**Kick-off: palletising robot with vacuum gripper**

Dairies can't staff their packing lines at night. Our dealers want a robot arm with a vacuum gripper that stacks cheese cartons on pallets. Plan for 200 a year.

**The work.** A carton is 370 × 285 × 175 mm and weighs 20 kg. A layer has two cartons laid lengthwise beside three laid crosswise. The gripper must lift anything from one carton to all five, and they must not shift in a fast turn. We need eight lifts a minute over a quarter turn, and a return to a taught point within 1 mm.

**The arm.** It carries 165 kg at its flange, gripper included and hanging down, with the wrist out to 2,650 mm from the turning axis. Pallets may stand all round it, so the bare arm must face every direction. If the control fails, turning and reaching movements must still be stopped mechanically. Dealers will also sell the arm with other tools, so the flange is ISO 9409-1-125-6-M10 and must tilt to any side.

**The site.** Our present cabinet supplies 200 V three-phase. There is air at 6 bar, and a blower that draws 70 m³/h at 0.3 bar below ambient through a hose of 80 mm outside and 70 mm bore. Halls are dry. No grease may reach the cartons.

**Delivery and service.** The foot stays within 1,000 × 1,000 mm, mating plugs not counted. The complete robot weighs under 1,500 kg, for the dealers' lift trucks. A dealer changes any motor on site with hand tools and a hoist. Customers add sensors to the gripper's sides without drilling it.

**Money and means.** Works cost is €48,000 at most, without the cabinet. We are a general machine builder. We cannot grind gear teeth or lap bevel gears, and no part may need hard tooling above €5,000.

**Design reasoning**

**What the load asks**

1. **Weight budget.** Five cartons weigh 100 kg, which leaves 65 kg for the gripper. At full reach the payload alone turns the shoulder with 165 × 9.81 × 2.37 m = 3.8 kN m. With the arm's own weight I estimate 9 kN m.

**Reaching 2,650 mm and tilting the tool**

2. **Six axes.** A four-axis arm with parallel links is simpler, but it keeps the flange level and cannot tilt other tools. The shoulder sits 285 mm ahead of the swing axis, the lower arm is 1,150 mm long, and the wrist lies 1,225 mm ahead of the elbow and 250 mm above it. At 76° of lean the reach is 285 + 1,150 × sin 76° + √(1,225² + 250²) = 2,651 mm.

3. **A spring balancer behind the shoulder.** A counterweight giving 3.9 kN m at 0.5 m would weigh 800 kg and break the mass limit. Three nested springs add up to 65 N/mm. At full lean they are compressed 276 mm and pull 17.9 kN at a lever of 218 mm, which gives 3.9 kN m.

**Six drives from three motor sizes**

4. **Bought cycloidal reducers with their own main bearings.** Every axis then needs only a pilot, a face, screws and a dowel. The figures are motor torque through the gearing, then the axis's rating:
   - Swing: 35 N m × 174 = 6.1 kN m; 3.1 rated, 7.8 peak. With an estimated 2,400 kg m², the peak reaches 110°/s in 0.6 s. The maker must confirm the reducer's main bearings for about 19 kN m of tilting.
   - Shoulder: 35 × 201 = 7.0 kN m; 5.4 rated. The worst held load is an estimated 5.5 kN m, near 40° of lean.
   - Elbow: 28 × 201 = 5.6 kN m; 4.4 rated. The payload asks 165 × 9.81 × 1.25 = 2.0 kN m, and the wrist about 0.7.
   - Roll, bend, twist: 1.27, 1.43 and 0.94 kN m; 0.95, 1.05 and 0.52 rated. In a turn at full speed and reach the load pulls outward on the bend axis, its centre about 0.56 m below the wrist: 164 × 1.92² × 2.65 × 0.56 = 0.90 kN m. Five cartons up to 0.15 m off centre add 0.15, which uses up the bend axis's rating.

5. **Wrist motors at the elbow.** Three 10 kg motors at the wrist would add 30 × 9.81 × 1.2 = 350 N m to the elbow. Instead two tubes and a shaft run inside each other through the forearm.

6. **Straight teeth, hobbed or milled, then hardened.** We can't grind or lap teeth, and bought spiral bevels work against the cost aim. Backlash does little harm ahead of a reducer: 0.23 mm in the swing pair, if its teeth do not grow in hardening, moves the wrist 0.23 / 128 / 36.6 × 2,651 = 0.13 mm. Reductions of 59 and 49 behind the mitre gears' shafts keep those gears to 5.6 and 4.9 m/s. The motors' spur pairs run at up to 9.4 m/s and will be louder than ground ones.

**Links that hold gears and grease**

7. **Sand castings.** Welded links would need many joints round closed gear rooms, and die casting breaks the tooling limit. Turret and lower arm are ductile iron. The lower arm is a box of about 278 × 141 mm with 14 mm walls: less its rounded corners, 16.9 kN m / 680 cm³ = 25 MPa at the drive's peak.

8. **Aluminium A356 for elbow casing and forearm**, as their weight rides on the shoulder's drive. The smaller wrist castings are ductile iron. The forearm tube is 144 mm outside with a 13 mm wall. At the elbow's peak it sees 6.7 kN m / 161 cm³ = 42 MPa.

**One gripper for one to five cartons**

9. **A stepped vacuum chamber, not separate cups.** The front bay is 750 × 285 mm for two cartons lengthwise; the rear bay is 1,110 × 370 mm for three crosswise. Cups with a valve each would need many valves. Here 72 foam cells each breathe through a 1.5 mm port, so an open cell leaks only about 0.9 m³/h. A carton covers twelve cells of 70 mm, or eight where crosswise cartons miss the grid: 8 × 3,848 mm² × 0.03 N/mm² = 0.92 kN against its 0.2 kN.

10. **Four air-driven swing clamps** press padded bars on the cartons' sides. At 40 N m and up to 239 mm each gives at least 167 N, too little to carry. In the fastest turn at full reach a carton pulls outward with 20 × 1.92² × 2.65 = 195 N, so the vacuum must help to steady it.

11. **One extruded section for all nine rails** serves the cost aim. Its two T-slots face outward along every side.

**Hose outside, cables inside**

12. The swing axis has an 86 mm bore, filled by two 40 mm cable bundles. The 80 mm hose therefore runs over the arm on an outrigger. The motor cables form one loom with loops at shoulder and elbow; the gripper's cable and air tube are strapped to the hose.

**Stopping and lifting**

13. **Swing stop.** A fixed lug would cost part of the circle. A dog under the turret pushes a loose lever over against one of two lugs, so the arm stops at about 181° either way. At peak torque the dog takes 7.8 kN m / 0.229 m = 34 kN, which bends its 50 mm shank to 229 MPa. In a full-speed crash it bends and is replaced.

14. **Shoulder and elbow** meet polyurethane buffers. The shoulder has no room for one that takes full speed.

15. **Two fork pockets** on the base, 124 × 64 mm inside with 48 mm free above the screw heads, take a lift truck's forks; the pose in which the robot balances on them has to be worked out.

**Making**
- Base, turret, lower arm, elbow casing, forearm and wrist: sand cast, then machined.
- Gears: turned, hobbed or milled, case-hardened; bores and bearing seats ground, flanks left.
- Shafts and pins: turned; fitting seats ground.
- Flat covers, stop lever, elbow stop and hose brackets: laser-cut, bent where needed.
- Rails, bars and fork pockets: sawn and drilled.
- Bought: motors, reducers, bearings, seals, clamps, valves, connectors, hose.

**Assembly and service**
1. Screw the swing reducer to the turret and set the dog in its socket. Lower the turret onto the base and screw it on from below.
2. Add the swing motor, shoulder reducer and motor, lower arm, then the balancer.
3. Hang the elbow casing with its reducer and stop; add its motor.
4. Nest the three wheels, close them with the forearm, and add roll tube and reducer.
5. Slide in the wrist body with its shafts while the wheels turn freely, then fit the wrist motors.
6. Add fork, bend and twist drives, flange, wiring, gripper and hose.

Each reducer has a nipple on its input side and a drain behind its carrier. The encoder battery sits beside the 200 V contacts, so it is changed with the cabinet locked off. The encoders then live on the battery alone and with one socket would lose their zeros, so its board has two, each behind a diode of its own: the new pack is plugged in before the old comes out.

**Check against the brief**
The model below still lacks the changes asked for in this list; its release waits for all of them.
- Reach: met as drawn, 2,651 mm, with 1 mm to spare; it is missed if the shoulder's new front stop takes even 1° of lean, which costs 5 mm.
- 165 kg: missed by about 2 % at the shoulder near 40° of lean, 5.5 against 5.4 kN m continuous. With two cartons it is about 4.3. Balancer springs wound 15 mm longer must add 15 × 65 N/mm × 0.186 m = 0.18 kN m near 40°, which leaves 5.3; their fatigue has to be worked out again. That is less than 2 % inside the rating, on an estimated load, so the arm's parts have to be weighed before the springs' length is fixed. The bend axis has nothing to spare in the fastest turn at full reach: its torque has to be worked out again from the weighed parts, and the swing slowed there if it is over.
- Five cartons: 100 kg plus an estimated 64 kg gripper makes 164 kg; to be weighed.
- Cartons not shifting: to be tested. The rear clamp's bar reaches at most two of the three crosswise cartons, so it must be made longer. If vacuum fails, the clamps will not hold them, so a fence with interlocked gates must keep people out; its distance and strength have to be worked out for a carton thrown at full speed.
- Eight lifts a minute, return within 1 mm: to be tested.
- Every direction: met by the bare arm, ±180°. With gripper and hose on, the control must narrow swing and wrist.
- Mechanical stops: swing and elbow to be crash-tested. Missed at the shoulder above about half speed, and a failed control cannot brake early. Its buffers must give way to crush tubes or dampers for full speed; their stroke and force have to be worked out. The front one's seat must be set lower in the turret, so that all 76° of lean stay; the rear one may take some of the backward lean.
- Flange and tilt: met, six M10 on a 125 mm circle with an 80 mm pilot, and ±125° of bend with full roll.
- 200 V and 6 bar: met in voltage and pressure, as the motors are wound for 200 V and the clamps give their 40 N m at 6 bar. Whether the present cabinet can feed 20.8 kW of motors, up to 42 A each and 110 A at peak, must be asked.
- Blower: to be tested; one carton leaves open ports that leak up to 64 × 0.9 = 58 m³/h of free air, and leaks past the foam come on top. If the blower's 70 m³/h is counted at its inlet, it is only 70 × 0.7 = 49 of free air, and the ports must be narrower; the buyer has to say which.
- No grease on cartons: to be tested; lip seals and gaskets close the gear rooms.
- Foot: met, 784 × 855 mm over pockets and connector levers.
- Mass: met on an estimate of 1,270 kg.
- Motor change: missed until the axis can be propped, as its brake leaves with the motor. Each motor sits on an outside pilot with four screws, the heaviest 29 kg. A bolt-on prop for each axis that can drop must come with the robot, adjustable to the pose in which a motor fails and sized for the load it holds; its seats on the links, its length and its strength have to be worked out. The shoulder's must hold both ways, as the balancer can throw an unloaded arm up.
- Sensors: met by the T-slots.
- Cost: not costed; all parts must be priced at 200 a year against the €48,000. Unground teeth, sand castings, shared motors and the single rail section serve it.
- Tooling limit: not costed; the main tools are casting patterns and one extrusion die, each to be priced against €5,000.

design.py (build123d, millimetres) builds the pieces and their assembly, and ends with product, the parts list, where each made piece names the folder of its shop programs. Its other words: bodies: what moves as one, the first standing still; joins: how the copies of a body hold; joints: a tree, each at 0 in the pose drawn; stops: copies that meet at the end of a range; loops: pins that close a linkage; couples: gears, screws, belts and cables; followers: pushed along until they touch; springs: their two ends; cables: drawn only; order: each copy with the way it comes from, and how far; show: about six seconds of the product at work; stands: false if it is held, hung or bolted down; mounted: what a wall, door or bench holds; pushed: stays until it is moved on; yearly: how many are made in a year; spec: the ratings, loads, sizes and flows of such a product; drives: what moves each axis; tools: tool points with their payload; tolerances: datums, sizes and fits that matter, by piece. Part 1 of 7:

FILE: design.py
"""Six-axis palletising robot, 165 kg at 2650 mm, with a vacuum head for cartons."""

import functools
import math
from collections import namedtuple

from build123d import *


# ---------------------------------------------------------------- axes and pose (the arm reaches toward -x)
SHOULDER_OUT, SHOULDER_UP = 285, 650
LOWER_ARM, ELBOW_OFFSET, FOREARM, WRIST_LENGTH = 1150, 250, 1225, 225
LEAN, RISE, TWIST = 10.5, 3.5, -26  # lower arm from upright, forearm from level, head about the flange
SWING_RANGE, SHOULDER_RANGE = (-180, 180), (-60, 76)
ELBOW_RANGE = (-80, 170)
ROLL_RANGE, BEND_RANGE, TWIST_RANGE = (-360, 360), (-125, 125), (-360, 360)

# ---------------------------------------------------------------- shop practice and standard parts
DRAFT, STOCK, OVER = 1.5, 4, 10  # degrees; machining stock; how far above a face its cut begins
LEAD_IN, EDGE = 1, 0.5  # chamfers of bored seats, and of turned and milled edges
SLIP, SNUG, END_PLAY = 0.06, 0.01, 0.3  # off a spigot; onto a bearing seat; left at the end of a stack of bearings
TIGHT, TIGHTER = 0.03, 0.05  # onto a pressed shaft up to 18, and over 18
PITCH = {3: 0.5, 4: 0.7, 5: 0.8, 6: 1, 8: 1.25, 10: 1.5, 12: 1.75, 16: 2, 20: 2.5}
CLEAR = {3: 3.4, 4: 4.5, 5: 5.5, 6: 6.6, 8: 9, 10: 11, 12: 13.5, 16: 17.5, 20: 22}
CAP_HEAD = {3: (5.5, 2.5), 4: (7, 3), 5: (8.5, 4), 6: (10, 5), 8: (13, 6), 10: (16, 8), 12: (18, 10), 16: (24, 14), 20: (30, 17)}  # ISO 4762: head, key
SUNK_HEAD = 2.24  # ISO 10642: head over thread
Key = namedtuple("Key", "width height in_shaft in_hub")  # DIN 6885
KEY_5, KEY_6, KEY_10 = Key(5, 5, 3, 2.3), Key(6, 6, 3.5, 2.8), Key(10, 8, 5, 3.3)
Splines = namedtuple("Splines", "module teeth")  # involute, centred by their flanks
SPLINE_PLAY, RUN_OUT = 0.04, 14  # between the flanks; the relief that the hob runs into
DOWELS = {16: (40, 24), 10: (24, 14), 6: (16, 9)}  # length, and how deep it is pressed
DOWEL_PLAY, DOWEL_SLOT = 0.02, 1  # a dowel beside a pilot only clocks: it enters a radial slot, so much wider and longer than itself
GAUGE = (6, 8)  # a reamed hole on each side of each axis; the two pins of its gauge enter both only at the axis's zero
Bearing = namedtuple("Bearing", "name bore d width grams")
B6001, B6003, B6905 = Bearing("6001", 12, 28, 8, 22), Bearing("6003", 17, 35, 10, 39), Bearing("6905", 25, 42, 9, 42)
B6307, B6810 = Bearing("6307", 35, 80, 21, 460), Bearing("6810", 50, 65, 7, 52)
B6812, B6816 = Bearing("6812", 60, 78, 10, 105), Bearing("6816", 80, 100, 10, 150)
B6809, B6815 = Bearing("6809", 45, 58, 7, 40), Bearing("6815", 75, 95, 10, 140)
C3_BEARINGS = (B6001, B6003, B6307, B6812)  # both their rings are pressed, which takes up the normal clearance
WAVE_WASHER, SHIM = (41.6, 35, 0.4, 2), 0.5  # outside, bore, sheet, height as fitted; a DIN 988 shim, picked to suit
WAVE_TURNS, WAVES = 3, 4  # its turns lie nested, and stand 3.6 high when free
Circlip = namedtuple("Circlip", "shaft groove thick lug back")  # DIN 471
CLIP_12, CLIP_14, CLIP_35 = Circlip(12, 11.5, 1, 3.3, 1.8), Circlip(14, 13.4, 1, 3.5, 2.1), Circlip(35, 33, 1.5, 5.6, 3.9)
Seal = namedtuple("Seal", "shaft d width")  # DIN 3760 A
SEAL_GRIP = 0.2  # its rim over its seat
OUTLET_PLUG = (8, 1, 8)  # DIN 906: thread, pitch, length
BUNDLE, CLIP_FOOT = 40, 2  # each of the harness's two bundles; a clip's thickness under its screw
P_CLIP, LEAD_CLIP, BUNDLE_RISE = (15, 30, 22.8), (12, 13, 6), 38  # rubber-lined: width, from the screw to the bundle's axis, height of that axis; that height in a pipe clamp

# ---------------------------------------------------------------- servo motors
Plug = namedtuple("Plug", "thread pitch socket d length")
MAIN_PLUG, WRIST_PLUG, SIGNAL_PLUG = Plug(50, 1.5, 16, 56, 48), Plug(35, 1.5, 16, 41, 40), Plug(18, 1, 12, 23, 30)
Motor = namedtuple("Motor", "side flange length cap_d cap pilot circle screw shaft reach key end_screw plug")
MAIN_MOTOR = Motor(180, 18, 225, 110, 48, 114.3, 200, 12, 32, 58, KEY_10, 10, MAIN_PLUG)
ELBOW_MOTOR = MAIN_MOTOR._replace(length=160, cap=45)
WRIST_MOTOR = Motor(130, 13, 145, 84, 46, 110, 145, 8, 22, 55, KEY_6, 6, WRIST_PLUG)
MOTOR_PILOT, MOTOR_SHOULDER, BRAKE = 6, 8, 56  # heights of the pilot, of the shaft's shoulder and of the brake
MOTOR_CORD, REDUCER_CORD = 2, 2.5  # O-rings on the pilots

# ---------------------------------------------------------------- cycloidal reducers
# z = 0 is the case's mounting face, the carrier's face is at height; bolts: (angles, thread, circle); cranks: (circle, gear);
# dowel: (size, and the angle and circle of the one in the case)
Reducer = namedtuple("Reducer", "flange thick body height pilot carrier spigot case_bolts carrier_bolts cranks shaft reach dowel")


def evenly(count, start=0):
    return tuple(start + 360 * k / count for k in range(count))


def thrice(*offsets):
    """Three groups of screws, between the three cranks."""
    return tuple(a + b for a in evenly(3) for b in offsets)


SWING_RV = Reducer(440, 45, 380, 95, 15, 330, 200, (evenly(16, 11.25), 12, 410), (evenly(12, 15), 16, 270), (252, 102), 148, 60, (10, 0, 410))
SHOULDER_RV = Reducer(492, 26, 400, 135, 20, 330, 100, (evenly(24), 12, 464), (thrice(-36, -18, 0, 18, 36), 16, 220), (150, 98), 50, 60, (10, 7.5, 464))
ELBOW_RV = Reducer(360, 26, 305, 80, 20, 270, 100, (evenly(16), 12, 334), (thrice(-27, -9, 9, 27), 16, 220), (140, 88), 50, 60, (10, 11.25, 334))
ROLL_RV = Reducer(192, 20, 158, 45, 55, 152, 82, (evenly(16, 11.25), 8, 176), (thrice(-22.5, -7.5, 7.5, 22.5), 10, 136), (112, 40), 70, 88, (6, 0, 176))
BEND_RV = Reducer(224, 14, 178, 44, 3, 156, 88, (evenly(16, 11.25), 8, 202), (thrice(-18, 0, 18), 10, 134), (86, 50), 35, 16, (6, 90, 202))
TWIST_RV = Reducer(144, 10, 144, 57, 3, 120, 63, (evenly(4, 45), 12, 166), (evenly(6, 15), 10, 102), None, 20, 16, (6, 0, 132))
SPIGOT = 5  # height of a carrier's spigot
SWING_RATIO, MAIN_RATIO, ROLL_RATIO, BEND_RATIO, TWIST_RATIO = 36.6, 201, 40, 59, 49  # the last two keep the mitres to about 5 m/s

# ---------------------------------------------------------------- base
BASE_FRONT, BASE_BACK, BASE_WIDTH, FOOT = 375, 425, 650, 35
BASE_TOP, DECK = 215, 33
BASE_NECK = [(0, 10), (254, 10), (218, 110, 150), (200, BASE_TOP + STOCK, 3), (0, BASE_TOP + STOCK)]
BASE_ROOM = [(0, -40), (232, -40), (228, 10, 60), (194, 105, 150), (180, BASE_TOP - DECK - 3, 15), (0, BASE_TOP - DECK - 3)]
TUNNEL_WIDTH, TUNNEL_TOP, WINDOW = 360, 192, (310, 130)
ANCHORS = [(x, y) for x in (-320, -220, 220, 320) for y in (-280, 280)]
BASE_DOWELS, DECK_DOWELS = [(x, y) for x in (-270, 270) for y in (-240, 240)], (evenly(6, 30), 290)
PANEL, PANEL_UP = (350, 170, 5), 100
EARTH_STUD_AT, EARTH_SCREW_AT = (126, -6), (380, 225)  # on the connector plate; on the foot
EARTH_LUG, EARTH_WASHER = 2, (11, 6.4, 0.7)  # a lug's thickness; DIN 6798 A
INLETS, INLET_PATTERN, INLET_CUT = [(-132 + 62 * k, 0) for k in range(4)], (32, 130), (35, 112)  # three for power, one for signals: housings of size 24 B
LATCH, LATCH_PIVOT, LATCH_GRIP = (57, 12, 4), (28, 16), (55, 44)  # a housing's two locking levers: width over them, and an arm's section
BATTERY_BOARD_AT, BATTERY_AT, BATTERY, STANDOFF = (115, 29), (113, -37), (54, 40, 22), 12
PANEL_SCREWS = [(x, y) for x in (-166, -3, 166) for y in (-77, 77)]
BUNDLE_CLAMPS = [(250, -70), (250, 10)]  # under the tunnel's roof
# Swing stop: a dog under the turret lays a lever over against one of two cast lugs, just past half a turn either way. The dog's sleeve
# cushions a slow overrun, and the dog bears the drive's peak (34 kN) without yielding. In a crash at full speed and reach (4.4 kJ) it bends
# by some 30 degrees at 135 kN, which lever, lugs and socket bear, and is then renewed
LEVER_AT, LEVER, LEVER_SWING, LEVER_PLAY = 390, (155, 50, 25), 28, 0.5  # its pivot; length between centres, width, thickness
LEVER_SCREW = (20, 50, 16, 22)  # ISO 7379: shoulder, its length, thread, its length
LEVER_PAD, LEVER_BOSS = (146, 310), 42
SWING_LUG, SWING_LUG_TOP = [(292, 77, 5), (356, 42, 8), (378, 70, 20), (378, 145, 12), (281, 145, 12)], 243  # in plan, with stock on its face
DOG_AT, DOG, DOG_SOCKET, DOG_SLEEVE = -262, (50, 94), 66, (60, 32)  # diameter and free length; how deep it sits; outside and length
DOG_SCREW, DOG_GROOVE = (8, 25), (40, 9, 44)  # ISO 4026; the groove that it enters: how far up the socket, width, diameter
SWING_GAUGE_AT = (299, -106)  # here one long pin drops through the turret into the base
# Two pockets for the forks of a lift truck; the base also lies on them, on trestles, while the turret is screwed on from below
FORK_POCKET, POCKET_AT, POCKET_SEAT, POCKET_SCREWS, POCKET_PAD = (380, 140, 80, 8), 322, 41, (-150, 150), (64, 96)  # length, width, height, wall
LIFTING_THREAD = (12, 24)  # for the DIN 580 eye bolts by which turret and lower arm are hoisted; these come out afterwards

# ---------------------------------------------------------------- turret
TURRET_UNDER, GEAR_ROOM_TOP, SWING_SEAT = BASE_TOP + SWING_RV.height, 402, 428
TURRET_DISC = [
    (0, TURRET_UNDER - STOCK), (330, TURRET_UNDER - STOCK), (330, 329, 4), (294, 334, 3), (292, 343, 4), (254, 348, 3), (252, 357, 4), (213, 362, 8),
    (210, 414, 12), (0, 432),
]
TURRET_DOWELS = [(x, y) for x in (-160, 90) for y in (-1, 1) for y in (y * math.sqrt(312**2 - x**2),)]  # hold it for machining
RING_R, RING_FACE, MOTOR_BACK = 252, 45, 70  # shoulder ring; how far its face and the motor's seat lie from the reducer
TURRET_RING = [
    (0, -STOCK), (RING_R - 0.1, -STOCK), (RING_R, 0), (RING_R - 1.2, RING_FACE, 5), (206, RING_FACE, 6), (198, 52, 6), (172, 54, 20), (150, 68, 20),
    (146, 96, 9), (126, 96, 6), (124, MOTOR_BACK + 3, 3), (0, MOTOR_BACK + 3),
]
COLLAR_BOSSES, COLLAR_BOSS = ((65, 210), 282), [(0, RING_FACE), (19, RING_FACE), (14, 96, 5), (0, 96)]  # on the collar round the motor
TURRET_WALL = [
    (-500, 580, 14), (-470, 470, 150), (-310, 385, 40), (-300, 314, 12), (250, 314, 12), (235, 490, 110), (345, 600, 20), (330, 706, 20),
    (-20, 692, 90), (-110, 790, 14),
]
TURRET_FRONT = [(-610, 594, 14), (-582, 500, 110), (-440, 410, 260), (-312, 372, 30), (-304, 314, 14)]  # from the stop down to the disc
TURRET_SKIRT = [*TURRET_FRONT, (-150, 314, 14), (-150, 420, 20), (-400, 470, 200), (-530, 555, 30), (-540, 594, 14)]
TURRET_HAUNCH = [*TURRET_FRONT, (-120, 314, 14), (-120, 470, 14), (-500, 594, 14)]  # under the reducer
TURRET_RIB = [(196, 330, 12), (240, 330, 12), (227, 493, 118), (322, 590, 12), (290, 622, 12), (182, 510, 160)]
SWING_PEDESTAL = [(0, 393, 208, 86, 30), (0, 392, 196, 78, 252)]  # sections: x, z, width, height, how far to the near side
TURRET_BUTTRESS = [(-150, 420, 60, 190, 30), (-150, 362, 40, 74, 225)]
TURRET_WINDOW = [(-66, 410, 5), (110, 410, 5), (110, 550, 45), (-20, 550, 45), (-66, 480, 40)]  # the harness leaves here
TURRET_SHELF = [(-20, 170, 20), (245, -25, 20), (300, 160, 250), (445, 330, 70), (445, 450, 22), (195, 450, 22), (165, 290, 160)]  # in plan; carries the far trunnion bracket
TURRET_MARK = [(-365, 880, 3), (-295, 880, 3), (-297, 934, 6), (-360, 934, 6)]  # pad for the shoulder's zero gauge
TURRET_LEDGE = [(-28, 610, 10), (30, 610, 10), (30, 692, 6), (-28, 692, 6)]  # carries the shoulder's rear stop
HAUNCH_POCKETS = {(-251, 78, 374): (56, 42, 14)}  # cored from below, beside the dog's socket
WALL_FACE, SKIRT_FACE, HAUNCH_FACE, RIB_FACE, SHELF_UNDER, SHELF_TOP = 36, 58, 118, 68, 316, 365
# Shoulder stops: diameter, height, stud and its length. In front the lug lands with its edge, so that buffer has a steel cap
BUFFER_AT, FRONT_BUFFER, REAR_BUFFER = (-575, 88, 585), (60, 30, 10, 20), (30, 15, 8, 20)
REAR_STOP_AT, REAR_POST, POST_SHANK = (-4, 92, 689), (46, 59), (20, 24)
POST_CUP = (36, 8)  # its rim takes the arm when the buffer is half flat, before the arm can reach the balancer
SLEEVE_D, SLEEVE_BORE, SLEEVE_FLANGE, SLEEVE_CIRCLE, SLEEVE_TOP = 100, 86, (150, 10), 132, 432  # cable sleeve
SLEEVE_SEAT, SLEEVE_GRIP, SLEEVE_PILOT = 104, 0.09, (110, 16)  # pressed into its flange; in the swing reducer's carrier
SLEEVE_SEAL = Seal(SLEEVE_D, 120, 12)

# ---------------------------------------------------------------- balancer
TRUNNION_X, ARM_MID, CRANK = 320, 215, 220  # the balancer lies in the lower arm's middle plane
BOSS_R, BOSS_FACE = 62, 60
CAN_D, CAN_WALL, CAN_FRONT, CAN_BACK, CAN_END = 254, 8, -254, 236, 20
BACK_PLATE, BACK_HOLE = 12, 60  # welded on behind the piston, it shuts the springs in for good
CAP_SHEET, CAP_RIM, CAP_DEPTH, CAP_RADIUS, CAP_SCREW_AT = 2, 166, 138, 50, 183
PIN_D, BUSH, BUSH_PLAY = 35, (44, 19, 54, 3), 0.1  # flanged bush: outside, length, flange, flange's thickness; half the play goes when it is pressed in
TRUNNION_D, TRUNNION_BOSS, TRUNNION_COLLAR, TRUNNION_SHOULDER, TRUNNION_PLAY, JOURNAL = 50, 70, (48, 3), 150, 0.5, 24
ROD_D, ROD_THREAD, ROD_STUD, ROD_TIP, LOCK_PIN = 40, 20, 29, (16, 15), (5, 40)
GUIDE, GUIDE_SEAT, GUIDE_TUBE, GUIDE_END = (50, 34, 62, 4), 68, (65, 46), -38  # a bush in each end of the tube carries the rod
GUIDE_FLANGE, GUIDE_BOLTS = (103, 8), (evenly(4, 45), 8, 86)  # the tube slips into the can's end from outside, so only the bushes are pressed
ROD_PLAY = 0.12  # as ground: pressing a bush in takes 0.045 of it and the chrome 0.024, which leaves 0.05
CLEVIS_R, CLEVIS_LENGTH, CLEVIS_THROAT, CLEVIS_WIDTH, LUG_WIDTH = 34, 100, 54, 76, 40
PIN_HEAD, KEEPER_BOLTS = (67, 6), ((-35, 35), 6, 53)  # two screws through its head keep the clevis pin from turning, against 47 N m from the bushes
PISTON_D, PISTON = 228, 14  # it hangs on the rod, 5 clear of the can
SPRING_FITTED, SPRING_PRELOAD, SPRING_STEP = 444, 75, 6  # the outer spring's length; each spring is centred by a step at both ends, and the next stands on it
SPRINGS = {"Outer spring": (230, 21, 6.5), "Middle spring": (182, 17, 8.75), "Inner spring": (142, 13, 11.5)}  # outside, wire, active coils
BRACKET_SCREWS, BRACKET_PINS = [(x, y) for x in (-82, 82) for y in (-22, 22)], [(-88, 0), (88, 0)]
BRACKET_MID = 30  # from the bush's face to the web
PULL_DOWEL = (10, 40, 6, 16)  # ISO 8735: diameter, length, and the thread by which it is drawn before the bracket slides off

# ---------------------------------------------------------------- lower arm: height, front, back, near side
ARM_ROWS = [
    (30, -166, 150, 143), (200, -163, 127, 143), (420, -152, 126, 143), (640, -143, 128, 143), (800, -135, 128, 143), (900, -129, 122, 172),
    (1010, -126, 122, 172), (1130, -140, 140, 172),
]
ARM_FAR, ARM_CORNER, ARM_WALL = 284, 26, 14
HUB_R, HEAD_R, HUB_FAR, HUB_FLOOR, POCKET_R = 178, 166, 292, 33, 130
GROMMET = (62, BUNDLE, 70, 3)  # a hole that passes the largest plug, bore, collar and its thickness
ARM_HOLE, ARM_INLET, ARM_OUTLET = (5, 720, 56), (62, 228, GROMMET[0]), (ARM_MID, 800)  # core hole; cable ways
ARM_WINDOWS, ARM_WINDOW = (400, 740), (200, 90)  # core windows on the far side
STOP_LUG_ROOT = [(-112, 264, 10), (5, 220, 10), (58, 320, 10), (-62, 388, 10)]
STOP_LUG_TOP = [(-98, 286, 8), (28, 284, 8), (46, 316, 8), (-62, 366, 8)]
STOP_LUG_FACE = 76
STOP_LUG_CORE = {  # by depth: it is cored from inside, to walls of about 20
    160: [(-90, 276, 10), (-6, 244, 10), (34, 312, 10), (-54, 362, 10)],
    STOP_LUG_FACE + 20: [(-72, 300, 8), (4, 298, 8), (12, 312, 8), (-54, 342, 8)],
}
CRANK_LUG = [(140, -46, 3), (CRANK + 40, -40, 38), (CRANK + 40, 40, 38), (140, 46, 3)]
ELBOW_RIB = [(-62, 780, 12), (8, 780, 12), (15, 965, 8), (-69, 965, 8)]  # the elbow's buffers meet its flanks
COVER_SHEET, HUB_COVER_D, HUB_COVER_CIRCLE = 3, 300, 286
WINDOW_SCREWS = [(x, y) for x in (-60, 60) for y in (-70, 70)]

# ---------------------------------------------------------------- elbow casing and forearm (stations run forward from the elbow)
ELBOW_FACE, CASING_NEAR, CASING_FAR, CASING_PARTING = 85, -128, 137, 60
MOTOR_WALL, TWIST_WALL, CASING_FRONT = 133, 122, 275  # the twist motor stands on a pad, so that its shaft ends short of the bend wheel
TWIST_PAD = [(-140, 184, 3), (STOCK - TWIST_WALL, 184, 3), (STOCK - TWIST_WALL, 316, 3), (-140, 316, 3)]
CASING_SIDE = [(-274, 56, 16), (-244, 50, 8), (-142, -112, 26), (-97, -112, 16), (-97, 102, 16), (-127, 106, 4), (-127, 394, 16), (-274, 394, 18)]
CASING_BACK = [(-273, 110, 26), (-157, 110, 14), (-128, 144, 14), (-128, 393, 16), (-273, 393, 18)]
CASING_PAD = [(-270, 370, 9), (-140, 370, 9), (-160, 436, 14), (-264, 436, 14)]
CASING_DISC = [(0, 12), (112, 12, 8), (132, 45, 10), (179.6, 45, 5), (180, CASING_PARTING), (179.2, ELBOW_FACE + STOCK), (0, ELBOW_FACE + STOCK)]
CASING_WEB = [(-140, 112, 3), (-40, 112, 3), (-40, 168, 6), (-125, 155, 20), (-125, 190, 3), (-140, 190, 3)]  # ties the gear room's back wall to the disc
CRADLE_NOSE = [(-249, 108, 8), (-178, -8, 8), (-166, 60, 30), (-166, 108, 8)]  # cored on past the disc, clear of the reducer's threads
CRADLE_ROOM = [(-252, 110, 10), (-132, -88, 10), (-80, -88, 3), (-80, 82, 3), (-150, 82, 10), (-156, 110, 10)]
GEAR_ROOM, GEAR_ROOM_SIZE, FOREARM_PILOT = (160, 235), (224, 240, 42), 190
BEARING_BOSS = 62  # on the gear room's back wall: the sprung bearing lies in it, ahead of the motors' threads
SPRUNG_AT = GEAR_ROOM[0] + WAVE_WASHER[3]
PAD_TOP, PAD_AT, SERVICE_OUTLET = 430, (-212, 5), (60, 44, 40)
ROOF_CLIP_AT = (-190, 35, 0)  # from the parting line; the elbow's loop ends here, on a part of the casing that never passes the lower arm
SIDE_BOSSES, SIDE_BOSS, SIDE_HOLES = [(-162, 6), (-155, -25)], (18, 4), [(-255, 185), (-255, 372)]  # for the user's fittings
BUFFER_BLOCK, BLOCK_SCREWS, BLOCK_FLOOR, BLOCK_AT, OVERRUN = (60, 25, 35), [(-18, 0), (18, 0)], 4, 925, 1  # where on the rib it lands; degrees
STOP_INSIDE, STOP_OUTSIDE = [(-196, 124, 40), (-128, 144, 16), (-122, 196, 30)], [(-128, 300, 40), (-134, 350, 18), (-271, 368, 18)]
STOP_WINDOW = [(-226, 176, 16), (-170, 186, 16), (-170, 236, 16), (-226, 248, 16)]
STOP_PAD = [(-268, 116, 20), (-160, 116, 12), (-133, 148, 12), (-133, 366, 12), (-268, 366, 12)]
STOP_SEAT, STOP_THICK = CASING_FAR + 2, 25
STOP_SCREWS, STOP_DOWELS = [(-251, 134), (-251, 196), (-251, 346), (-147, 164), (-149, 330)], [(-248, 165), (-248, 314)]
STOP_DOWEL_POSITION = 0.025  # both dowels carry the crash, so their holes are held this close on the mill, in plate and casing
FOREARM_BOLTS, FOREARM_FLANGE, ROLL_FACE = (evenly(12, 15), 12, 226), 22, 965
FOREARM_DOWEL = [(FOREARM_BOLTS[2] / 2, 0)]
FOREARM_DOWEL_HOLE = 10.1  # the pilot centres the forearm, and the dowel only clocks it
FOREARM_SKIN = [(92, 372, 20), (83, 384, 20), (80, 470, 10), (72, 482, 10), (72, 842, 12), (96, 868, 12)]
FOREARM_WASHER, FOREARM_COLLAR = (24, 13, 2.5), 200  # ISO 7089, 300 HV; the flange is turned down to the collar for them
FOREARM_ROOM = [(41, 349), (74, 349, 10), (74, 378, 20), (59, 480, 20), (59, 846, 20), (75, 876, 10)]

# ---------------------------------------------------------------- wrist drive
# The flanks stay as hardened, so each tooth is cut thinner by what its gear can grow in the quench; a mesh then keeps 0.12 of backlash,
# and 0.05 where a wheel is 0.1 out of round. Ground flanks would need less
MODULE, BACKLASH, QUENCH_GROWTH = 2, 0.06, 0.001
SWING_TEETH, ROLL_TEETH, BEND_TEETH, TWIST_TEETH = (27, 128), (24, 66), (29, 61), (27, 45)  # pinion, wheel
CROSS_TEETH, IDLER_TEETH = 30, 25
TWIST_PLANE, BEND_PLANE, ROLL_PLANE = (173, 186), (189, 202), (205, 221)  # stations of the three pairs
ROLL_BEARING, PINION_HUB, PINION_RECESS = 269, 36, 33
BEND_PINION_HUB = 48  # its recess is nearly as deep as its teeth are wide, so the hub carries the rim
BEND_NOSE, ROLL_NOSE = 255, 318  # stations of the second bearings of the bend wheel and of the roll wheel
TWIST_HUB_END, BEND_HUB_END, ROLL_HUB_END = 240, 288, 351
TWIST_TAIL, BEND_TAIL, ROLL_TAIL = 200, 256, 305  # where the three long shafts begin; the twist shaft finds its hub 8 before the bend tube
TWIST_SPLINES, BEND_SPLINES, ROLL_SPLINES = Splines(0.8, 19), Splines(1.25, 25), Splines(1.25, 41)
TWIST_HUB_SEAL, BEND_HUB_SEAL, ROLL_HUB_SEAL = Seal(24, 37, 7), Seal(42, 55, 7), Seal(70, 90, 10)  # they shut the casing's gear room
TWIST_SEAL_AT, BEND_SEAL_AT, ROLL_SEAL_AT = 207, 271, 342  # stations of their air sides
HUB_CAP = (19, 6)  # shuts the twist wheel's bore
TWIST_BAR, BEND_TUBE, ROLL_TUBE = 21, (36, 23), (57, 42)  # held at its ends only, the bar whirls at 2700 rpm; it runs at 1960
NECK_SEAL, BARREL_SEAL = Seal(35, 62, 10), Seal(60, 85, 8)  # they shut the wrist body's gear room
ROLL_SEAL, BAFFLE = Seal(ROLL_RV.shaft, 90, 10), (875, 888)  # they keep the roll reducer's grease out of the forearm
Mitre = namedtuple("Mitre", "module teeth face tip bore front back hub end key bearing")  # front, back and end are measured from the apex
BEND_MITRE, TWIST_MITRE = Mitre(4, 18, 11.5, 75, 34, 32, 43, 48, 65, KEY_6, B6003), Mitre(3, 16, 9.5, 51, 14, 20, 29, 22, 32, KEY_5, None)
MITRE_PRESSURE = 25

# ---------------------------------------------------------------- wrist (from its centre; the bend axis is y)
NECK_R, BARREL_R, BODY_NEAR, BODY_FAR = 51, 57, 59, 52
NECK_CORE, MITRE_ROOM, BODY_COLLAR = 70, (76, 24), 118  # the neck is bored on past the bend mitre; the flange is turned down to the collar
# The bend mitre has to pass the neck's shoulder, so a square-edged support ring lies between that and the bearing's rounded outer ring.
# A shim behind the bearing is picked by depth gauge, so that the roll reducer's spigot nips the stack by 0.05 at most
NECK_RING = (80, 63, 3)  # DIN 988: outside, bore, thickness
BODY_BACK = FOREARM - ROLL_FACE - ROLL_RV.height
BODY_FLANGE, BEND_FLANGE = (160, 18), (156, 18)
CHEEK_INNER, CHEEK_FLOOR, CHEEK_FACE, GEAR_COVER = 62, 80, 116, 8
RING_INNER, RING_OUTER = 55, BODY_FAR + BEND_RV.height - BEND_RV.thick
LAY_DROP = MODULE * (CROSS_TEETH + IDLER_TEETH)  # from the bend axis down to the lay shaft
CHEEK = [(-64, -163, 24), (64, -163, 24), (64, -60, 200), (73, 0, 90), (63, 73, 20), (-63, 73, 20), (-73, 0, 90), (-64, -60, 200)]
CHEEK_PAD, CHEEK_PAD_FROM = [(-75, -28, 2), (-58, -28, 2), (-58, 28, 2), (-75, 28, 2)], 91  # on its front edge, for the bend's zero gauge
FORK_WEB = [(-102, -44, 6), (-74, -112, 50), (-74, -150, 6), (74, -150, 6), (74, -112, 50), (102, -44, 6)]
FORK_YOKE = [(-74, -151, 5), (78, -151, 5), (78, -80, 5), (58, -80, 5), (50, -122, 30), (-74, -122, 9)]  # seen along the arm
FORK_GUSSET = [(-70, -140, 5), (0, -140, 5), (0, -124, 5), (-56, -120, 34), (-64, -64, 5), (-75, -64, 5)]
COVER_SCREWS = [(s * x, z) for x, z in ((50, 58), (54, -80), (53, -128)) for s in (-1, 1)]
COVER_NIPPLE = (-12, -49)
CHEEK_ROOM, BRIDGE_R, TWIST_SEAT, TWIST_PILOT = 88, 37, 146, 58
CARTRIDGE_D, CARTRIDGE_FLANGE, CARTRIDGE_BOLTS = 61, (84, 7), (evenly(4, 45), 5, 72)
COVER_CORD, COVER_CHAMFER = 2, 2.7  # the bend cover's O-ring, squeezed a fifth in a chamfer
CROSS_PLANE, IDLER_PIN = (94, 106), (65, 16)  # the gears under the cover; the pin's foot and collar
IDLER_LAND = (24, 4)  # the idler's two bearings hold it by a land in the middle of its teeth: bore and width
FLANGE_D, FLANGE_BOLTS, FLANGE_DOWEL, FLANGE_BORE = 160, (evenly(6, 30), 10, 125), 10, (80, 8)  # ISO 9409-1-125-6-M10

# ---------------------------------------------------------------- vacuum head (from the tool face)
ADAPTER_FLANGE, ADAPTER_TUBE, ADAPTER_FOOT = 14, (89, 6), (190, 360, 15)
FOOT_PITCH, FOOT_ROWS, FOOT_WASHER = 60, (-160, 160), (20, 10.5, 2)  # ISO 7089, 300 HV
FOOT_SCREWS, FOOT_DOWELS = [(k * FOOT_PITCH, y) for k in (-1, 0, 1) for y in FOOT_ROWS], [(-70, -125), (70, 135)]
NUT_BAR, NUT_BAR_SCREWS = (150, 25, 15), (-30, 30)  # steel, under the top plate: it has the threads for a row of the foot's screws
HEAD_TOP, TOP_PLATE, RAIL, PORT_PLATE, MAT = -205, 10, (24, 68), 5, 15
HEAD_LEFT, HEAD_STEP, HEAD_RIGHT = -450, 300, 660
HEAD_FRONT, HEAD_LEDGE, HEAD_BACK = -435, -150, 220
HEAD_PLAN = [
    (HEAD_LEFT, HEAD_FRONT, 2), (HEAD_STEP, HEAD_FRONT, 2), (HEAD_STEP, HEAD_LEDGE, 2), (HEAD_RIGHT, HEAD_LEDGE, 2), (HEAD_RIGHT, HEAD_BACK, 2),
    (HEAD_LEFT, HEAD_BACK, 2),
]
RIB_Y, BAY_RIB_Y = (-57.5, 35), -245  # rails that hold the plates apart against the vacuum: under the adapter, and in the front bay
RAIL_SCREW_PITCH, RAIL_END, RAIL_CAP = 240, 25, 2
RAIL_SLOTS, PORT_ROWS = 20, (-388, -292.5, -197, -104, -11, 81, 174)
PORT_D, CELL_D, PORT_PITCH = 1.5, 70, 92.5  # throttling ports, of which each passes 0.9 m3/h when uncovered, and the mat's cells under them
HOSE_D, HOSE_AT, HOSE_SPIGOT, SPIGOT_BOLTS = 80, (-357, -205), (70, 62, 125), (evenly(4, 45), 5, 102)
CARTON = (370, 285, 175)
CLAMP_BODY, CLAMP_PIVOT, CLAMP_SWING = (40, 60), (-14, 25), 100  # swing clamp: width, height; its pivot from the head's top edge
CLAMP_SCREWS, TONGUE_SCREWS, TONGUE_FACE = [(-12, 40), (12, 40), (-12, 64), (12, 64)], (-46, -70), -16
FRONT_CLAMPS, LEDGE_CLAMP, BACK_CLAMP = (-281, 113), 482, 392
ARM_BAR, ARM_TOP, BAR_DROP, ROD_DROP, ARM_HOOK = (32, 8), -36, 214, 192, 50
BAR, FRONT_BAR, SHORT_BAR, BACK_ROD, BAR_SCREWS = (22, 14), 590, 250, (14, 390), (-8, 8)
GRIP_PAD = 3  # sponge rubber on bars and rod; a shut clamp presses a third of it flat on the carton
BOX, BOX_AT, BOX_WALL, LID = (192, 152, 70), (-52, -262), 3, 14
BOX_BOARD, BATTERY_BOARD, BOARD, BOARD_EDGE, BOARD_HOLE = (100, 70), (70, 50), 1.6, 5, 3.2
HEAD_TERMINALS, BATTERY_TERMINALS = [(-36, 14), (-36, -14), (36, 14), (36, -14)], [(-22, 0), (22, 0), (6, 0)]  # the battery's last two are sockets
BATTERY_SOCKET, BATTERY_DIODE = (10, 8, 8), (4.3, 2.6, 2.3)
VALVE, VALVE_AT, SWITCH_AT, BOX_BOSS = (44, 78, 166), (250, -236), (182, -270), 12
VENTS = [(-372, -392), (222, -392), (588, -106)]

# ---------------------------------------------------------------- hose outrigger (from the pad on the elbow casing)
STRIP, STRIP_BEND, POST_X, POST_TOP, OUTRIGGER_END = (56, 8), 1.5, -15, 150, -650  # the bend: its inner radius over the thickness
OUTRIGGER_ROD, OUTRIGGER_RODS, HOSE_CLAMPS, CLAMP_RISE = 12, (74, 116), (-73, -610), 55
STAY = [(134, 67, 10), (258, 168, 14), (238, 202, 14), (64, 138, 10)]
STAY_THICK, STAY_END, STAY_SLOPE = 5, (232, 178), 57

# ---------------------------------------------------------------- frames of the links
WORLD = Location()
SHOULDER = Pos(-SHOULDER_OUT, 0, SHOULDER_UP)
LOWER = SHOULDER * Rot(0, -LEAN, 0)
UPPER = Pos((LOWER * Pos(0, 0, LOWER_ARM)).position) * Rot(0, RISE, 0)
ALONG = UPPER * Plane((0, 0, ELBOW_OFFSET), (0, 1, 0), (-1, 0, 0)).location  # z: stations along the forearm
BODY = UPPER * Pos(-FOREARM, 0, ELBOW_OFFSET)
FORK = Pos(BODY.position)
TOOL = FORK * Pos(0, 0, -WRIST_LENGTH) * Rot(0, 0, TWIST)
CRANK_PIN, TRUNNION = (LOWER * Pos(CRANK, ARM_MID, 0)).position, Vector(TRUNNION_X, ARM_MID, SHOULDER_UP)
CAN = Plane(TRUNNION, (0, 1, 0), TRUNNION - CRANK_PIN).location  # z: along the rod, backward
ROD_EYE = -(TRUNNION - CRANK_PIN).length
X, Y, Z = Vector(1, 0, 0), Vector(0, 1, 0), Vector(0, 0, 1)


# ---------------------------------------------------------------- modelling helpers
def facing(way, at=(0, 0, 0), x=None):
    """A work plane whose normal points out of the metal."""
    return Plane(at, x or (Y if abs(way.X) > 0.9 else X), way)


def on_circle(angles, circle):
    return [(circle / 2 * math.cos(math.radians(a)), circle / 2 * math.sin(math.radians(a))) for a in angles]


def bolt_spots(bolts):
    return on_circle(bolts[0], bolts[2])


def outline(corners):
    """A flat face through corners (x, y) or (x, y, radius), its normal along +z."""
    turn = sum(a[0] * b[1] - a[1] * b[0] for a, b in zip(corners, [*corners[1:], corners[0]]))
    face = Face(Wire.make_polygon([c[:2] for c in (corners if turn > 0 else corners[::-1])]))
    for x, y, radius in (c for c in corners if len(c) > 2):
        face = face.fillet_2d(radius, [face.vertices().sort_by_distance((x, y, 0))[0]])
    return face


def revolved(corners, plane=Plane.XY):
    """Corners (radius, height) turned about the plane's normal."""
    return plane.location * Solid.revolve(Plane.XZ * outline(corners), 360, Axis.Z)


def drafted(corners, y, parting, edge=0):
    """A side view (x, z), drawn from the parting plane to y with draft, its far edge rounded."""
    way = 1 if y < parting else -1
    solid = Solid.extrude_taper(outline([(c[0], way * c[1], *c[2:]) for c in corners]), (0, 0, abs(y - parting)), DRAFT)
    if edge:
        solid = solid.fillet(edge, solid.faces().sort_by(Axis.Z)[-1].edges())
    return facing(-way * Y, (0, parting, 0)).location * solid


def rod(d, plane, start, end):
    return Solid.make_cylinder(d / 2, end - start, plane.offset(start))


def block(plane, width, height, radius, start, end):
    corners = [(x * width / 2, y * height / 2, radius) for x, y in ((-1, -1), (1, -1), (1, 1), (-1, 1))]
    return Solid.extrude(plane.offset(start) * outline(corners), plane.z_dir * (end - start))


def blend(part, radius):
    """Fillets the seam that the last feature left."""
    fillet(part.edges(Select.NEW), radius)


def rim_of(part, plane):
    """The outline of a piece's face in this plane."""
    faces = [face for face in part.faces().filter_by(plane) if abs(plane.to_local_coords(face.center()).Z) < 0.01]
    return max(faces, key=lambda face: face.area).outer_wire()


def break_rims(part, *planes):
    for plane in planes:
        chamfer(rim_of(part, plane).edges(), EDGE)


# What is machined on a piece is listed once; its model and its programs both read the list.
Seat = namedtuple("Seat", "plane d depth", defaults=[0])  # a round face or, with a depth, a bored seat with a lead-in
Flat = namedtuple("Flat", "plane width height radius")
# Holes are of the kind drill, tap, ream, sink (countersunk), spot (flat bottom) or way (for grease); fine is a fine pitch
Holes = namedtuple("Holes", "kind plane spots d depth fine", defaults=[None])
DRILL_POINTS = {"drill": 140, "tap": 140, "sink": 140, "ream": 118, "spot": 180, "way": 118}


def tapped(plane, bolts, depth):
    return Holes("tap", plane, bolt_spots(bolts), bolts[1], depth)


def drilled(plane, bolts, depth):
    return Holes("drill", plane, bolt_spots(bolts), CLEAR[bolts[1]], depth)


def dowelled(plane, d, spots):
    return Holes("ream", plane, spots, d, DOWELS[d][1] + 1)


def case_dowel(plane, rv):
    return dowelled(plane, rv.dowel[0], on_circle(rv.dowel[1:2], rv.dowel[2]))


def carrier_dowel(plane, rv):
    return dowelled(plane, rv.dowel[0], [((rv.spigot + rv.carrier_bolts[2]) / 4, 0)])


def dowel_slot(dowel, depth):
    """Cuts the slot for a dowel; it points at the pilot, so the two never fight."""
    x, y = dowel.spots[0]
    with BuildSketch(dowel.plane, mode=Mode.PRIVATE) as slot, Locations((x, y)):
        SlotOverall(dowel.d + DOWEL_SLOT, dowel.d + DOWEL_PLAY, math.degrees(math.atan2(y, x)))
    extrude(slot.sketch, -depth, mode=Mode.SUBTRACT)


def gauge_hole(plane):
    return Holes("ream", plane, [(0, 0)], *GAUGE)


def lifting_thread(plane):
    return Holes("tap", plane, [(0, 0)], *LIFTING_THREAD)


def on_rim(plane, r, angle, height):
    """A work plane that looks outward from a plane's normal."""
    return Plane(plane.location * Rot(0, 0, angle) * facing(X, (r, 0, height)).location)


def drilling(holes):
    """Diameter and full depth of the drill that opens these holes."""
    if holes.kind == "tap":
        pitch = holes.fine or PITCH[holes.d]
        return round(holes.d - pitch + 0.01, 1), holes.depth + 3 * pitch
    if holes.kind == "ream":
        return round(holes.d - 0.2, 1), holes.depth + 2
    return CLEAR[holes.d] if holes.kind == "sink" else holes.d, holes.depth


def drill_point(holes):
    """Height of the cone under these holes."""
    return drilling(holes)[0] / 2 * math.tan(math.radians(90 - DRILL_POINTS[holes.kind] / 2))


def cut_of(feature):
    """The solids that a machined feature takes away."""
    if isinstance(feature, Flat):
        return [block(*feature, 0, OVER)]
    r, low = feature.d / 2, -feature.depth
    if isinstance(feature, Seat):
        side = [(r, low), (r, -LEAD_IN), (r + LEAD_IN, 0), (r, 0)] if low else [(r, 0)]
        return [revolved([(0, low), *side, (r, OVER), (0, OVER)], feature.plane)]
    d, depth = drilling(feature)
    side = [(0, -depth - drill_point(feature)), (d / 2, -depth)]
    if feature.kind in ("tap", "ream"):
        side += [(d / 2, low), (r, low)]
    if feature.kind == "sink":
        side += [(d / 2, d / 2 - SUNK_HEAD * r), (SUNK_HEAD * r, 0)]
    hole = revolved([*side, (side[-1][0], OVER), (0, OVER)])
    return [feature.plane.location * Pos(spot) * hole for spot in feature.spots]


def machine(features):
    if features:
        add([cut for feature in features for cut in cut_of(feature)], mode=Mode.SUBTRACT)


def motor_bolts(motor):
    return evenly(4, 45), motor.screw, motor.circle


def motor_seat(plane, motor, depth, threads):
    return [Seat(plane, motor.pilot, depth), tapped(plane, motor_bolts(motor), threads)]


def outlet(port, wall=0):
    """Where old grease leaves a gear room: a thread for the plug, and a way on through a thick wall."""
    d, pitch, length = OUTLET_PLUG
    return [Holes("tap", port, [(0, 0)], d, length + 4, pitch)] + [Holes("way", port, [(0, 0)], d - 2, wall + 3)] * bool(wall)


def rim_drain(face, spot, rim, under):
    """An outlet behind a reducer: from one of its cranks (angle, circle) into the face that the carrier lies on, and out through the rim."""
    angle, circle = spot
    way_in = Holes("way", face, on_circle([angle], circle), OUTLET_PLUG[0] - 2, under + 1)
    return [*outlet(on_rim(face, rim, angle, -under), rim - circle / 2 - 2), way_in]


def centres(teeth):
    return MODULE * sum(teeth) / 2


# ================================================================ castings
# ---------------------------------------------------------------- base
BASE_SOLE, DECK_UNDER = facing(-Z), facing(-Z, (0, 0, BASE_TOP - DECK))
ANCHOR_FACE = facing(Z, (0, 0, FOOT - 2))
PANEL_FACE, EARTH_FACE = facing(X, (BASE_BACK, 0, PANEL_UP)), facing(Z, (*EARTH_SCREW_AT, FOOT - 2))
DECK_FACE, LEVER_SEAT, TUNNEL_ROOF = facing(Z, (0, 0, BASE_TOP)), facing(Z, (LEVER_AT, 0, BASE_TOP), -X), facing(Z, (0, 0, TUNNEL_TOP - 2))
PAD_FACE = facing(Z, (BASE_BACK - 8 - LEVER_PAD[0] / 2, 0, BASE_TOP - STOCK))
LUG_CUTS = [  # each lug's face is milled to the flank of the lever that lies against it
    Flat(Plane(LEVER_SEAT.location * Rot(0, 0, side * LEVER_SWING) * Pos(0.6 * LEVER[0], 0)), 0.8 * LEVER[0], LEVER[1], 1) for side in (1, -1)
]
POCKET_FACE, POCKET_SPOTS = facing(Z, (0, 0, POCKET_SEAT)), [(x, side * POCKET_AT) for side in (-1, 1) for x in POCKET_SCREWS]
POCKET_PADS = [(x, y - math.copysign(16, y)) for x, y in POCKET_SPOTS]
LEVER_SOCKET = LEVER_SCREW[1] - LEVER[2] - LEVER_PLAY
SWING_DRAIN = rim_drain(DECK_FACE, (180, SWING_RV.cranks[0]), 203, 17)
BASE_TOOLING = [
    Holes("drill", facing(Z, (0, 0, FOOT)), BASE_DOWELS, 8, FOOT + 6), Holes("drill", DECK_FACE.offset(STOCK), on_circle(*DECK_DOWELS), 8, DECK + 10)
]
BASE_WORK = [
    Flat(facing(-Z, ((BASE_BACK - BASE_FRONT) / 2, 0, 0)), BASE_FRONT + BASE_BACK + 30, BASE_WIDTH + 80, 25),
    Holes("spot", DECK_UNDER, bolt_spots(SWING_RV.carrier_bolts), 28, 0),
    Seat(DECK_FACE, 410),
    Seat(DECK_FACE, SWING_RV.spigot, SPIGOT + 2),
    drilled(DECK_FACE, SWING_RV.carrier_bolts, DECK + 4),
    carrier_dowel(DECK_FACE, SWING_RV),
    Seat(LEVER_SEAT, LEVER_BOSS + 8),
    *[Flat(facing(Z, (*pad, POCKET_SEAT)), POCKET_PAD[0] + 2, POCKET_PAD[1] + 2, 11) for pad in POCKET_PADS],
    Holes("spot", LEVER_SEAT, [(0, 0)], LEVER_SCREW[0], LEVER_SOCKET),
    Holes("spot", TUNNEL_ROOF, BUNDLE_CLAMPS, 20, 0),
    Holes("spot", ANCHOR_FACE, [*ANCHORS, EARTH_SCREW_AT], 42, 0),  # the earth's face is masked, and stays bare
    Holes("drill", ANCHOR_FACE, ANCHORS, CLEAR[20], FOOT),
]
BASE_PORTS = [
    Holes("tap", PANEL_FACE, PANEL_SCREWS, 6, 14),
    Holes("tap", EARTH_FACE, [(0, 0)], 6, 18),
    Holes("drill", TUNNEL_ROOF, BUNDLE_CLAMPS, CLEAR[8], 28),
    Holes("tap", LEVER_SEAT.offset(-LEVER_SOCKET), [(0, 0)], LEVER_SCREW[2], 31),
    Holes("tap", POCKET_FACE, POCKET_SPOTS, 16, POCKET_SEAT + 5),
    *SWING_DRAIN,
    gauge_hole(facing(Z, (*SWING_GAUGE_AT, SWING_LUG_TOP))),
]


@functools.cache
def base_skin():
    with BuildPart() as skin:
        with BuildSketch(Plane.XY.offset(-STOCK)):
            with Locations(((BASE_BACK - 15 - BASE_FRONT) / 2, 0)):
                RectangleRounded(BASE_FRONT + BASE_BACK - 15, BASE_WIDTH, 45)
        extrude(amount=FOOT + STOCK, taper=2)
        fillet(skin.edges().group_by(Axis.Z)[-1], 6)
        with BuildPart() as house:
            with BuildSketch(Plane.XY.offset(-STOCK)):
                with Locations((BASE_BACK - 160, 0)):
                    Rectangle(500, TUNNEL_WIDTH + 10)
            extrude(amount=TUNNEL_TOP + STOCK, taper=DRAFT)
            fillet(house.edges().group_by(Axis.Z)[-1].filter_by(Axis.X), 10)
            split(bisect_by=PANEL_FACE, keep=Keep.BOTTOM)
        add(revolved(BASE_NECK))
        blend(skin, 8)
        with BuildSketch(PAD_FACE.offset(TUNNEL_TOP - BASE_TOP)):
            RectangleRounded(*LEVER_PAD, 12)
        extrude(amount=BASE_TOP - TUNNEL_TOP, taper=2)
        blend(skin, 5)
        with BuildSketch(Plane.XY.offset(PAD_FACE.origin.Z - 1)):
            add([outline([(x, side * y, radius) for x, y, radius in SWING_LUG]) for side in (-1, 1)])
        extrude(amount=SWING_LUG_TOP + 1 - PAD_FACE.origin.Z, taper=2)
        blend(skin, 4)
        with BuildSketch(LEVER_SEAT.offset(-STOCK)):
            Circle(LEVER_BOSS / 2)
        extrude(amount=2 * STOCK, taper=10)
        with BuildSketch(Plane.XY.offset(-STOCK)):
            with Locations(POCKET_PADS):
                RectangleRounded(*POCKET_PAD, 14)
        extrude(amount=POCKET_SEAT + 2 * STOCK, taper=2)
    return skin.part


def base_room():
    return revolved(BASE_ROOM) + block(PANEL_FACE, *WINDOW, 20, -BASE_BACK, 30) + rod(SWING_RV.spigot - 2 * STOCK, Plane.XY, 100, BASE_TOP + 20)


def make_base():
    with BuildPart() as base:
        add(base_skin())
        add(base_room(), mode=Mode.SUBTRACT)
        add([block(*cut, 0, SWING_LUG_TOP - BASE_TOP + OVER) for cut in LUG_CUTS], mode=Mode.SUBTRACT)
        machine(BASE_TOOLING + BASE_WORK + BASE_PORTS)
        break_rims(base, BASE_SOLE)
    return base.part

POCKET_WORK = [  # the screws go in through the roof
    Holes("drill", plane, [(x, 0) for x in POCKET_SCREWS], d, FORK_POCKET[3] + 1)
    for plane, d in ((facing(-Z), CLEAR[16]), (Plane.XY.offset(FORK_POCKET[2]), 25))
]
POCKET_ENDS = [facing(way * X, (way * FORK_POCKET[0] / 2, 0, 0), Y) for way in (-1, 1)]


def make_fork_pocket():
    length, width, height, wall = FORK_POCKET
    with BuildPart() as pocket:
        with BuildSketch(Plane.YZ):
            with Locations((0, height / 2)):
                RectangleRounded(width, height, 2 * wall)
                RectangleRounded(width - 2 * wall, height - 2 * wall, wall, mode=Mode.SUBTRACT)
        extrude(amount=length / 2, both=True)
        break_rims(pocket, *POCKET_ENDS)
        machine(POCKET_WORK)
    return pocket.part


# ---------------------------------------------------------------- turret
SWING_MOUNT = facing(-Z, (0, 0, TURRET_UNDER))
SWING_MOTOR_SEAT = facing(Z, (0, -centres(SWING_TEETH), SWING_SEAT))
SHOULDER_MOUNT = facing(Y, SHOULDER.position)
SHOULDER_MOTOR_SEAT = facing(-Y, SHOULDER.position - Y * MOTOR_BACK, -Z)
NEAR_BUSH = facing(Y, TRUNNION - Y * (TRUNNION_SHOULDER + BUSH[3] + TRUNNION_PLAY))
FAR_BUSH = facing(-Y, TRUNNION + Y * (TRUNNION_SHOULDER + BUSH[3] + TRUNNION_PLAY))
BOSS_COVER, BOSS_BOLTS = facing(-Y, (TRUNNION_X, -BOSS_FACE, SHOULDER_UP)), (evenly(4, 45), 6, 76)
BRACKET_SEAT = facing(Z, (TRUNNION_X, FAR_BUSH.origin.Y + BRACKET_MID, SHELF_TOP))
SEAL_SEAT = facing(-Z, (0, 0, GEAR_ROOM_TOP))
BUFFER_SEAT, REAR_STOP_SEAT, DOG_SEAT = facing(Z, BUFFER_AT), facing(Z, REAR_STOP_AT), facing(-Z, (DOG_AT, 0, TURRET_UNDER))
TURRET_NIPPLES = [facing(-Y, SHOULDER.position + (0, -MOTOR_BACK, 107)), facing(Z, (-90, 120, 417))]
TURRET_OUTLETS = [facing(-Y, SHOULDER.position + (0, -MOTOR_BACK, -107)), facing(Z, (90, 120, 419))]
TURRET_VENT = facing(-Y, SHOULDER.position + (54, -53, 164))
TURRET_CLIPS = [facing(Y, (160, 3, 494), Vector(1, 0, -1.5)), facing(-Y, (150, -WALL_FACE, 480), -Z)]
MARK_FACE = facing(-Y, (-330, -40, 921))
DOG_SCREW_SEAT = facing(-X, (DOG_AT - DOG_GROOVE[2] / 2 - DOG_SCREW[1] - 1, 0, TURRET_UNDER + DOG_GROOVE[0]))
TURRET_EYES = [facing(Z, at) for at in ((-330, -18, 934), (120, -14, 698), (226, 332, SHELF_TOP))]  # round its centre of gravity
TURRET_PORTS = [
    *outlet(TURRET_OUTLETS[0], 29),
    *outlet(TURRET_OUTLETS[1], 17),
    *outlet(TURRET_VENT, 35),
    *[Holes("tap", seat, [(0, 0)], 6, 13) for seat in TURRET_CLIPS],
    Holes("tap", DOG_SCREW_SEAT, [(0, 0)], DOG_SCREW[0], DOG_SCREW[1] + 2),
    *[lifting_thread(seat) for seat in TURRET_EYES],
    Holes("ream", REAR_STOP_SEAT, [(0, 0)], POST_SHANK[0], POST_SHANK[1] + 2),
    Holes("ream", MARK_FACE, [(-14, 0), (8, 0)], *GAUGE),
    Holes("ream", facing(-Z, (*SWING_GAUGE_AT, TURRET_UNDER - STOCK)), [(0, 0)], GAUGE[0], 28),
]
TURRET_WORK = [
    Seat(SWING_MOUNT, 480),
    Seat(SWING_MOUNT, SWING_RV.body, SWING_RV.pilot + 3),
    Seat(SEAL_SEAT, SLEEVE_SEAL.d, SLEEVE_SEAL.width),
    tapped(SWING_MOUNT, SWING_RV.case_bolts, 24),
    case_dowel(SWING_MOUNT, SWING_RV),
    Seat(DOG_SEAT, DOG[0] + 14),
    Seat(DOG_SEAT, DOG[0], DOG_SOCKET),
    Seat(SWING_MOTOR_SEAT, MAIN_MOTOR.pilot, 10),
    Flat(SWING_MOTOR_SEAT, 196, 196, 25),
    tapped(SWING_MOTOR_SEAT, motor_bolts(MAIN_MOTOR), 15),  # blind, over the grease
    Seat(SWING_MOTOR_SEAT.offset(-10), 64, 56),
    Flat(BRACKET_SEAT, 230, 170, 12),
    Holes("tap", BRACKET_SEAT, BRACKET_SCREWS, 16, 30),
    dowelled(BRACKET_SEAT, 10, BRACKET_PINS),
    Seat(BUFFER_SEAT, FRONT_BUFFER[0] + 2),
    Seat(REAR_STOP_SEAT, 84),
    Holes("tap", BUFFER_SEAT, [(0, 0)], FRONT_BUFFER[2], FRONT_BUFFER[3] + 4),
    Seat(SHOULDER_MOUNT, SHOULDER_RV.flange + 3),
    Seat(SHOULDER_MOUNT, SHOULDER_RV.body, SHOULDER_RV.pilot + 2),
    tapped(SHOULDER_MOUNT, (SHOULDER_RV.case_bolts[0][11:23], *SHOULDER_RV.case_bolts[1:]), RING_FACE + 5),
    tapped(SHOULDER_MOUNT, (SHOULDER_RV.case_bolts[0][:11] + SHOULDER_RV.case_bolts[0][23:], *SHOULDER_RV.case_bolts[1:]), 28),
    case_dowel(SHOULDER_MOUNT, SHOULDER_RV),
    Seat(SHOULDER_MOTOR_SEAT, 238),
    *motor_seat(SHOULDER_MOTOR_SEAT, MAIN_MOTOR, 10, 20),
    Seat(NEAR_BUSH, 130),
    Seat(NEAR_BUSH, BUSH[0], JOURNAL),
    Seat(BOSS_COVER, 130),
    tapped(BOSS_COVER, BOSS_BOLTS, 14),
    *[Holes(kind, port, [(0, 0)], d, depth) for port in TURRET_NIPPLES for kind, d, depth in (("spot", 18, 0), ("tap", 6, 33))][1:],
    Holes("spot", TURRET_VENT, [(0, 0)], 18, 0),
    Holes("drill", SWING_MOUNT.offset(STOCK), TURRET_DOWELS, 8, 34),
]
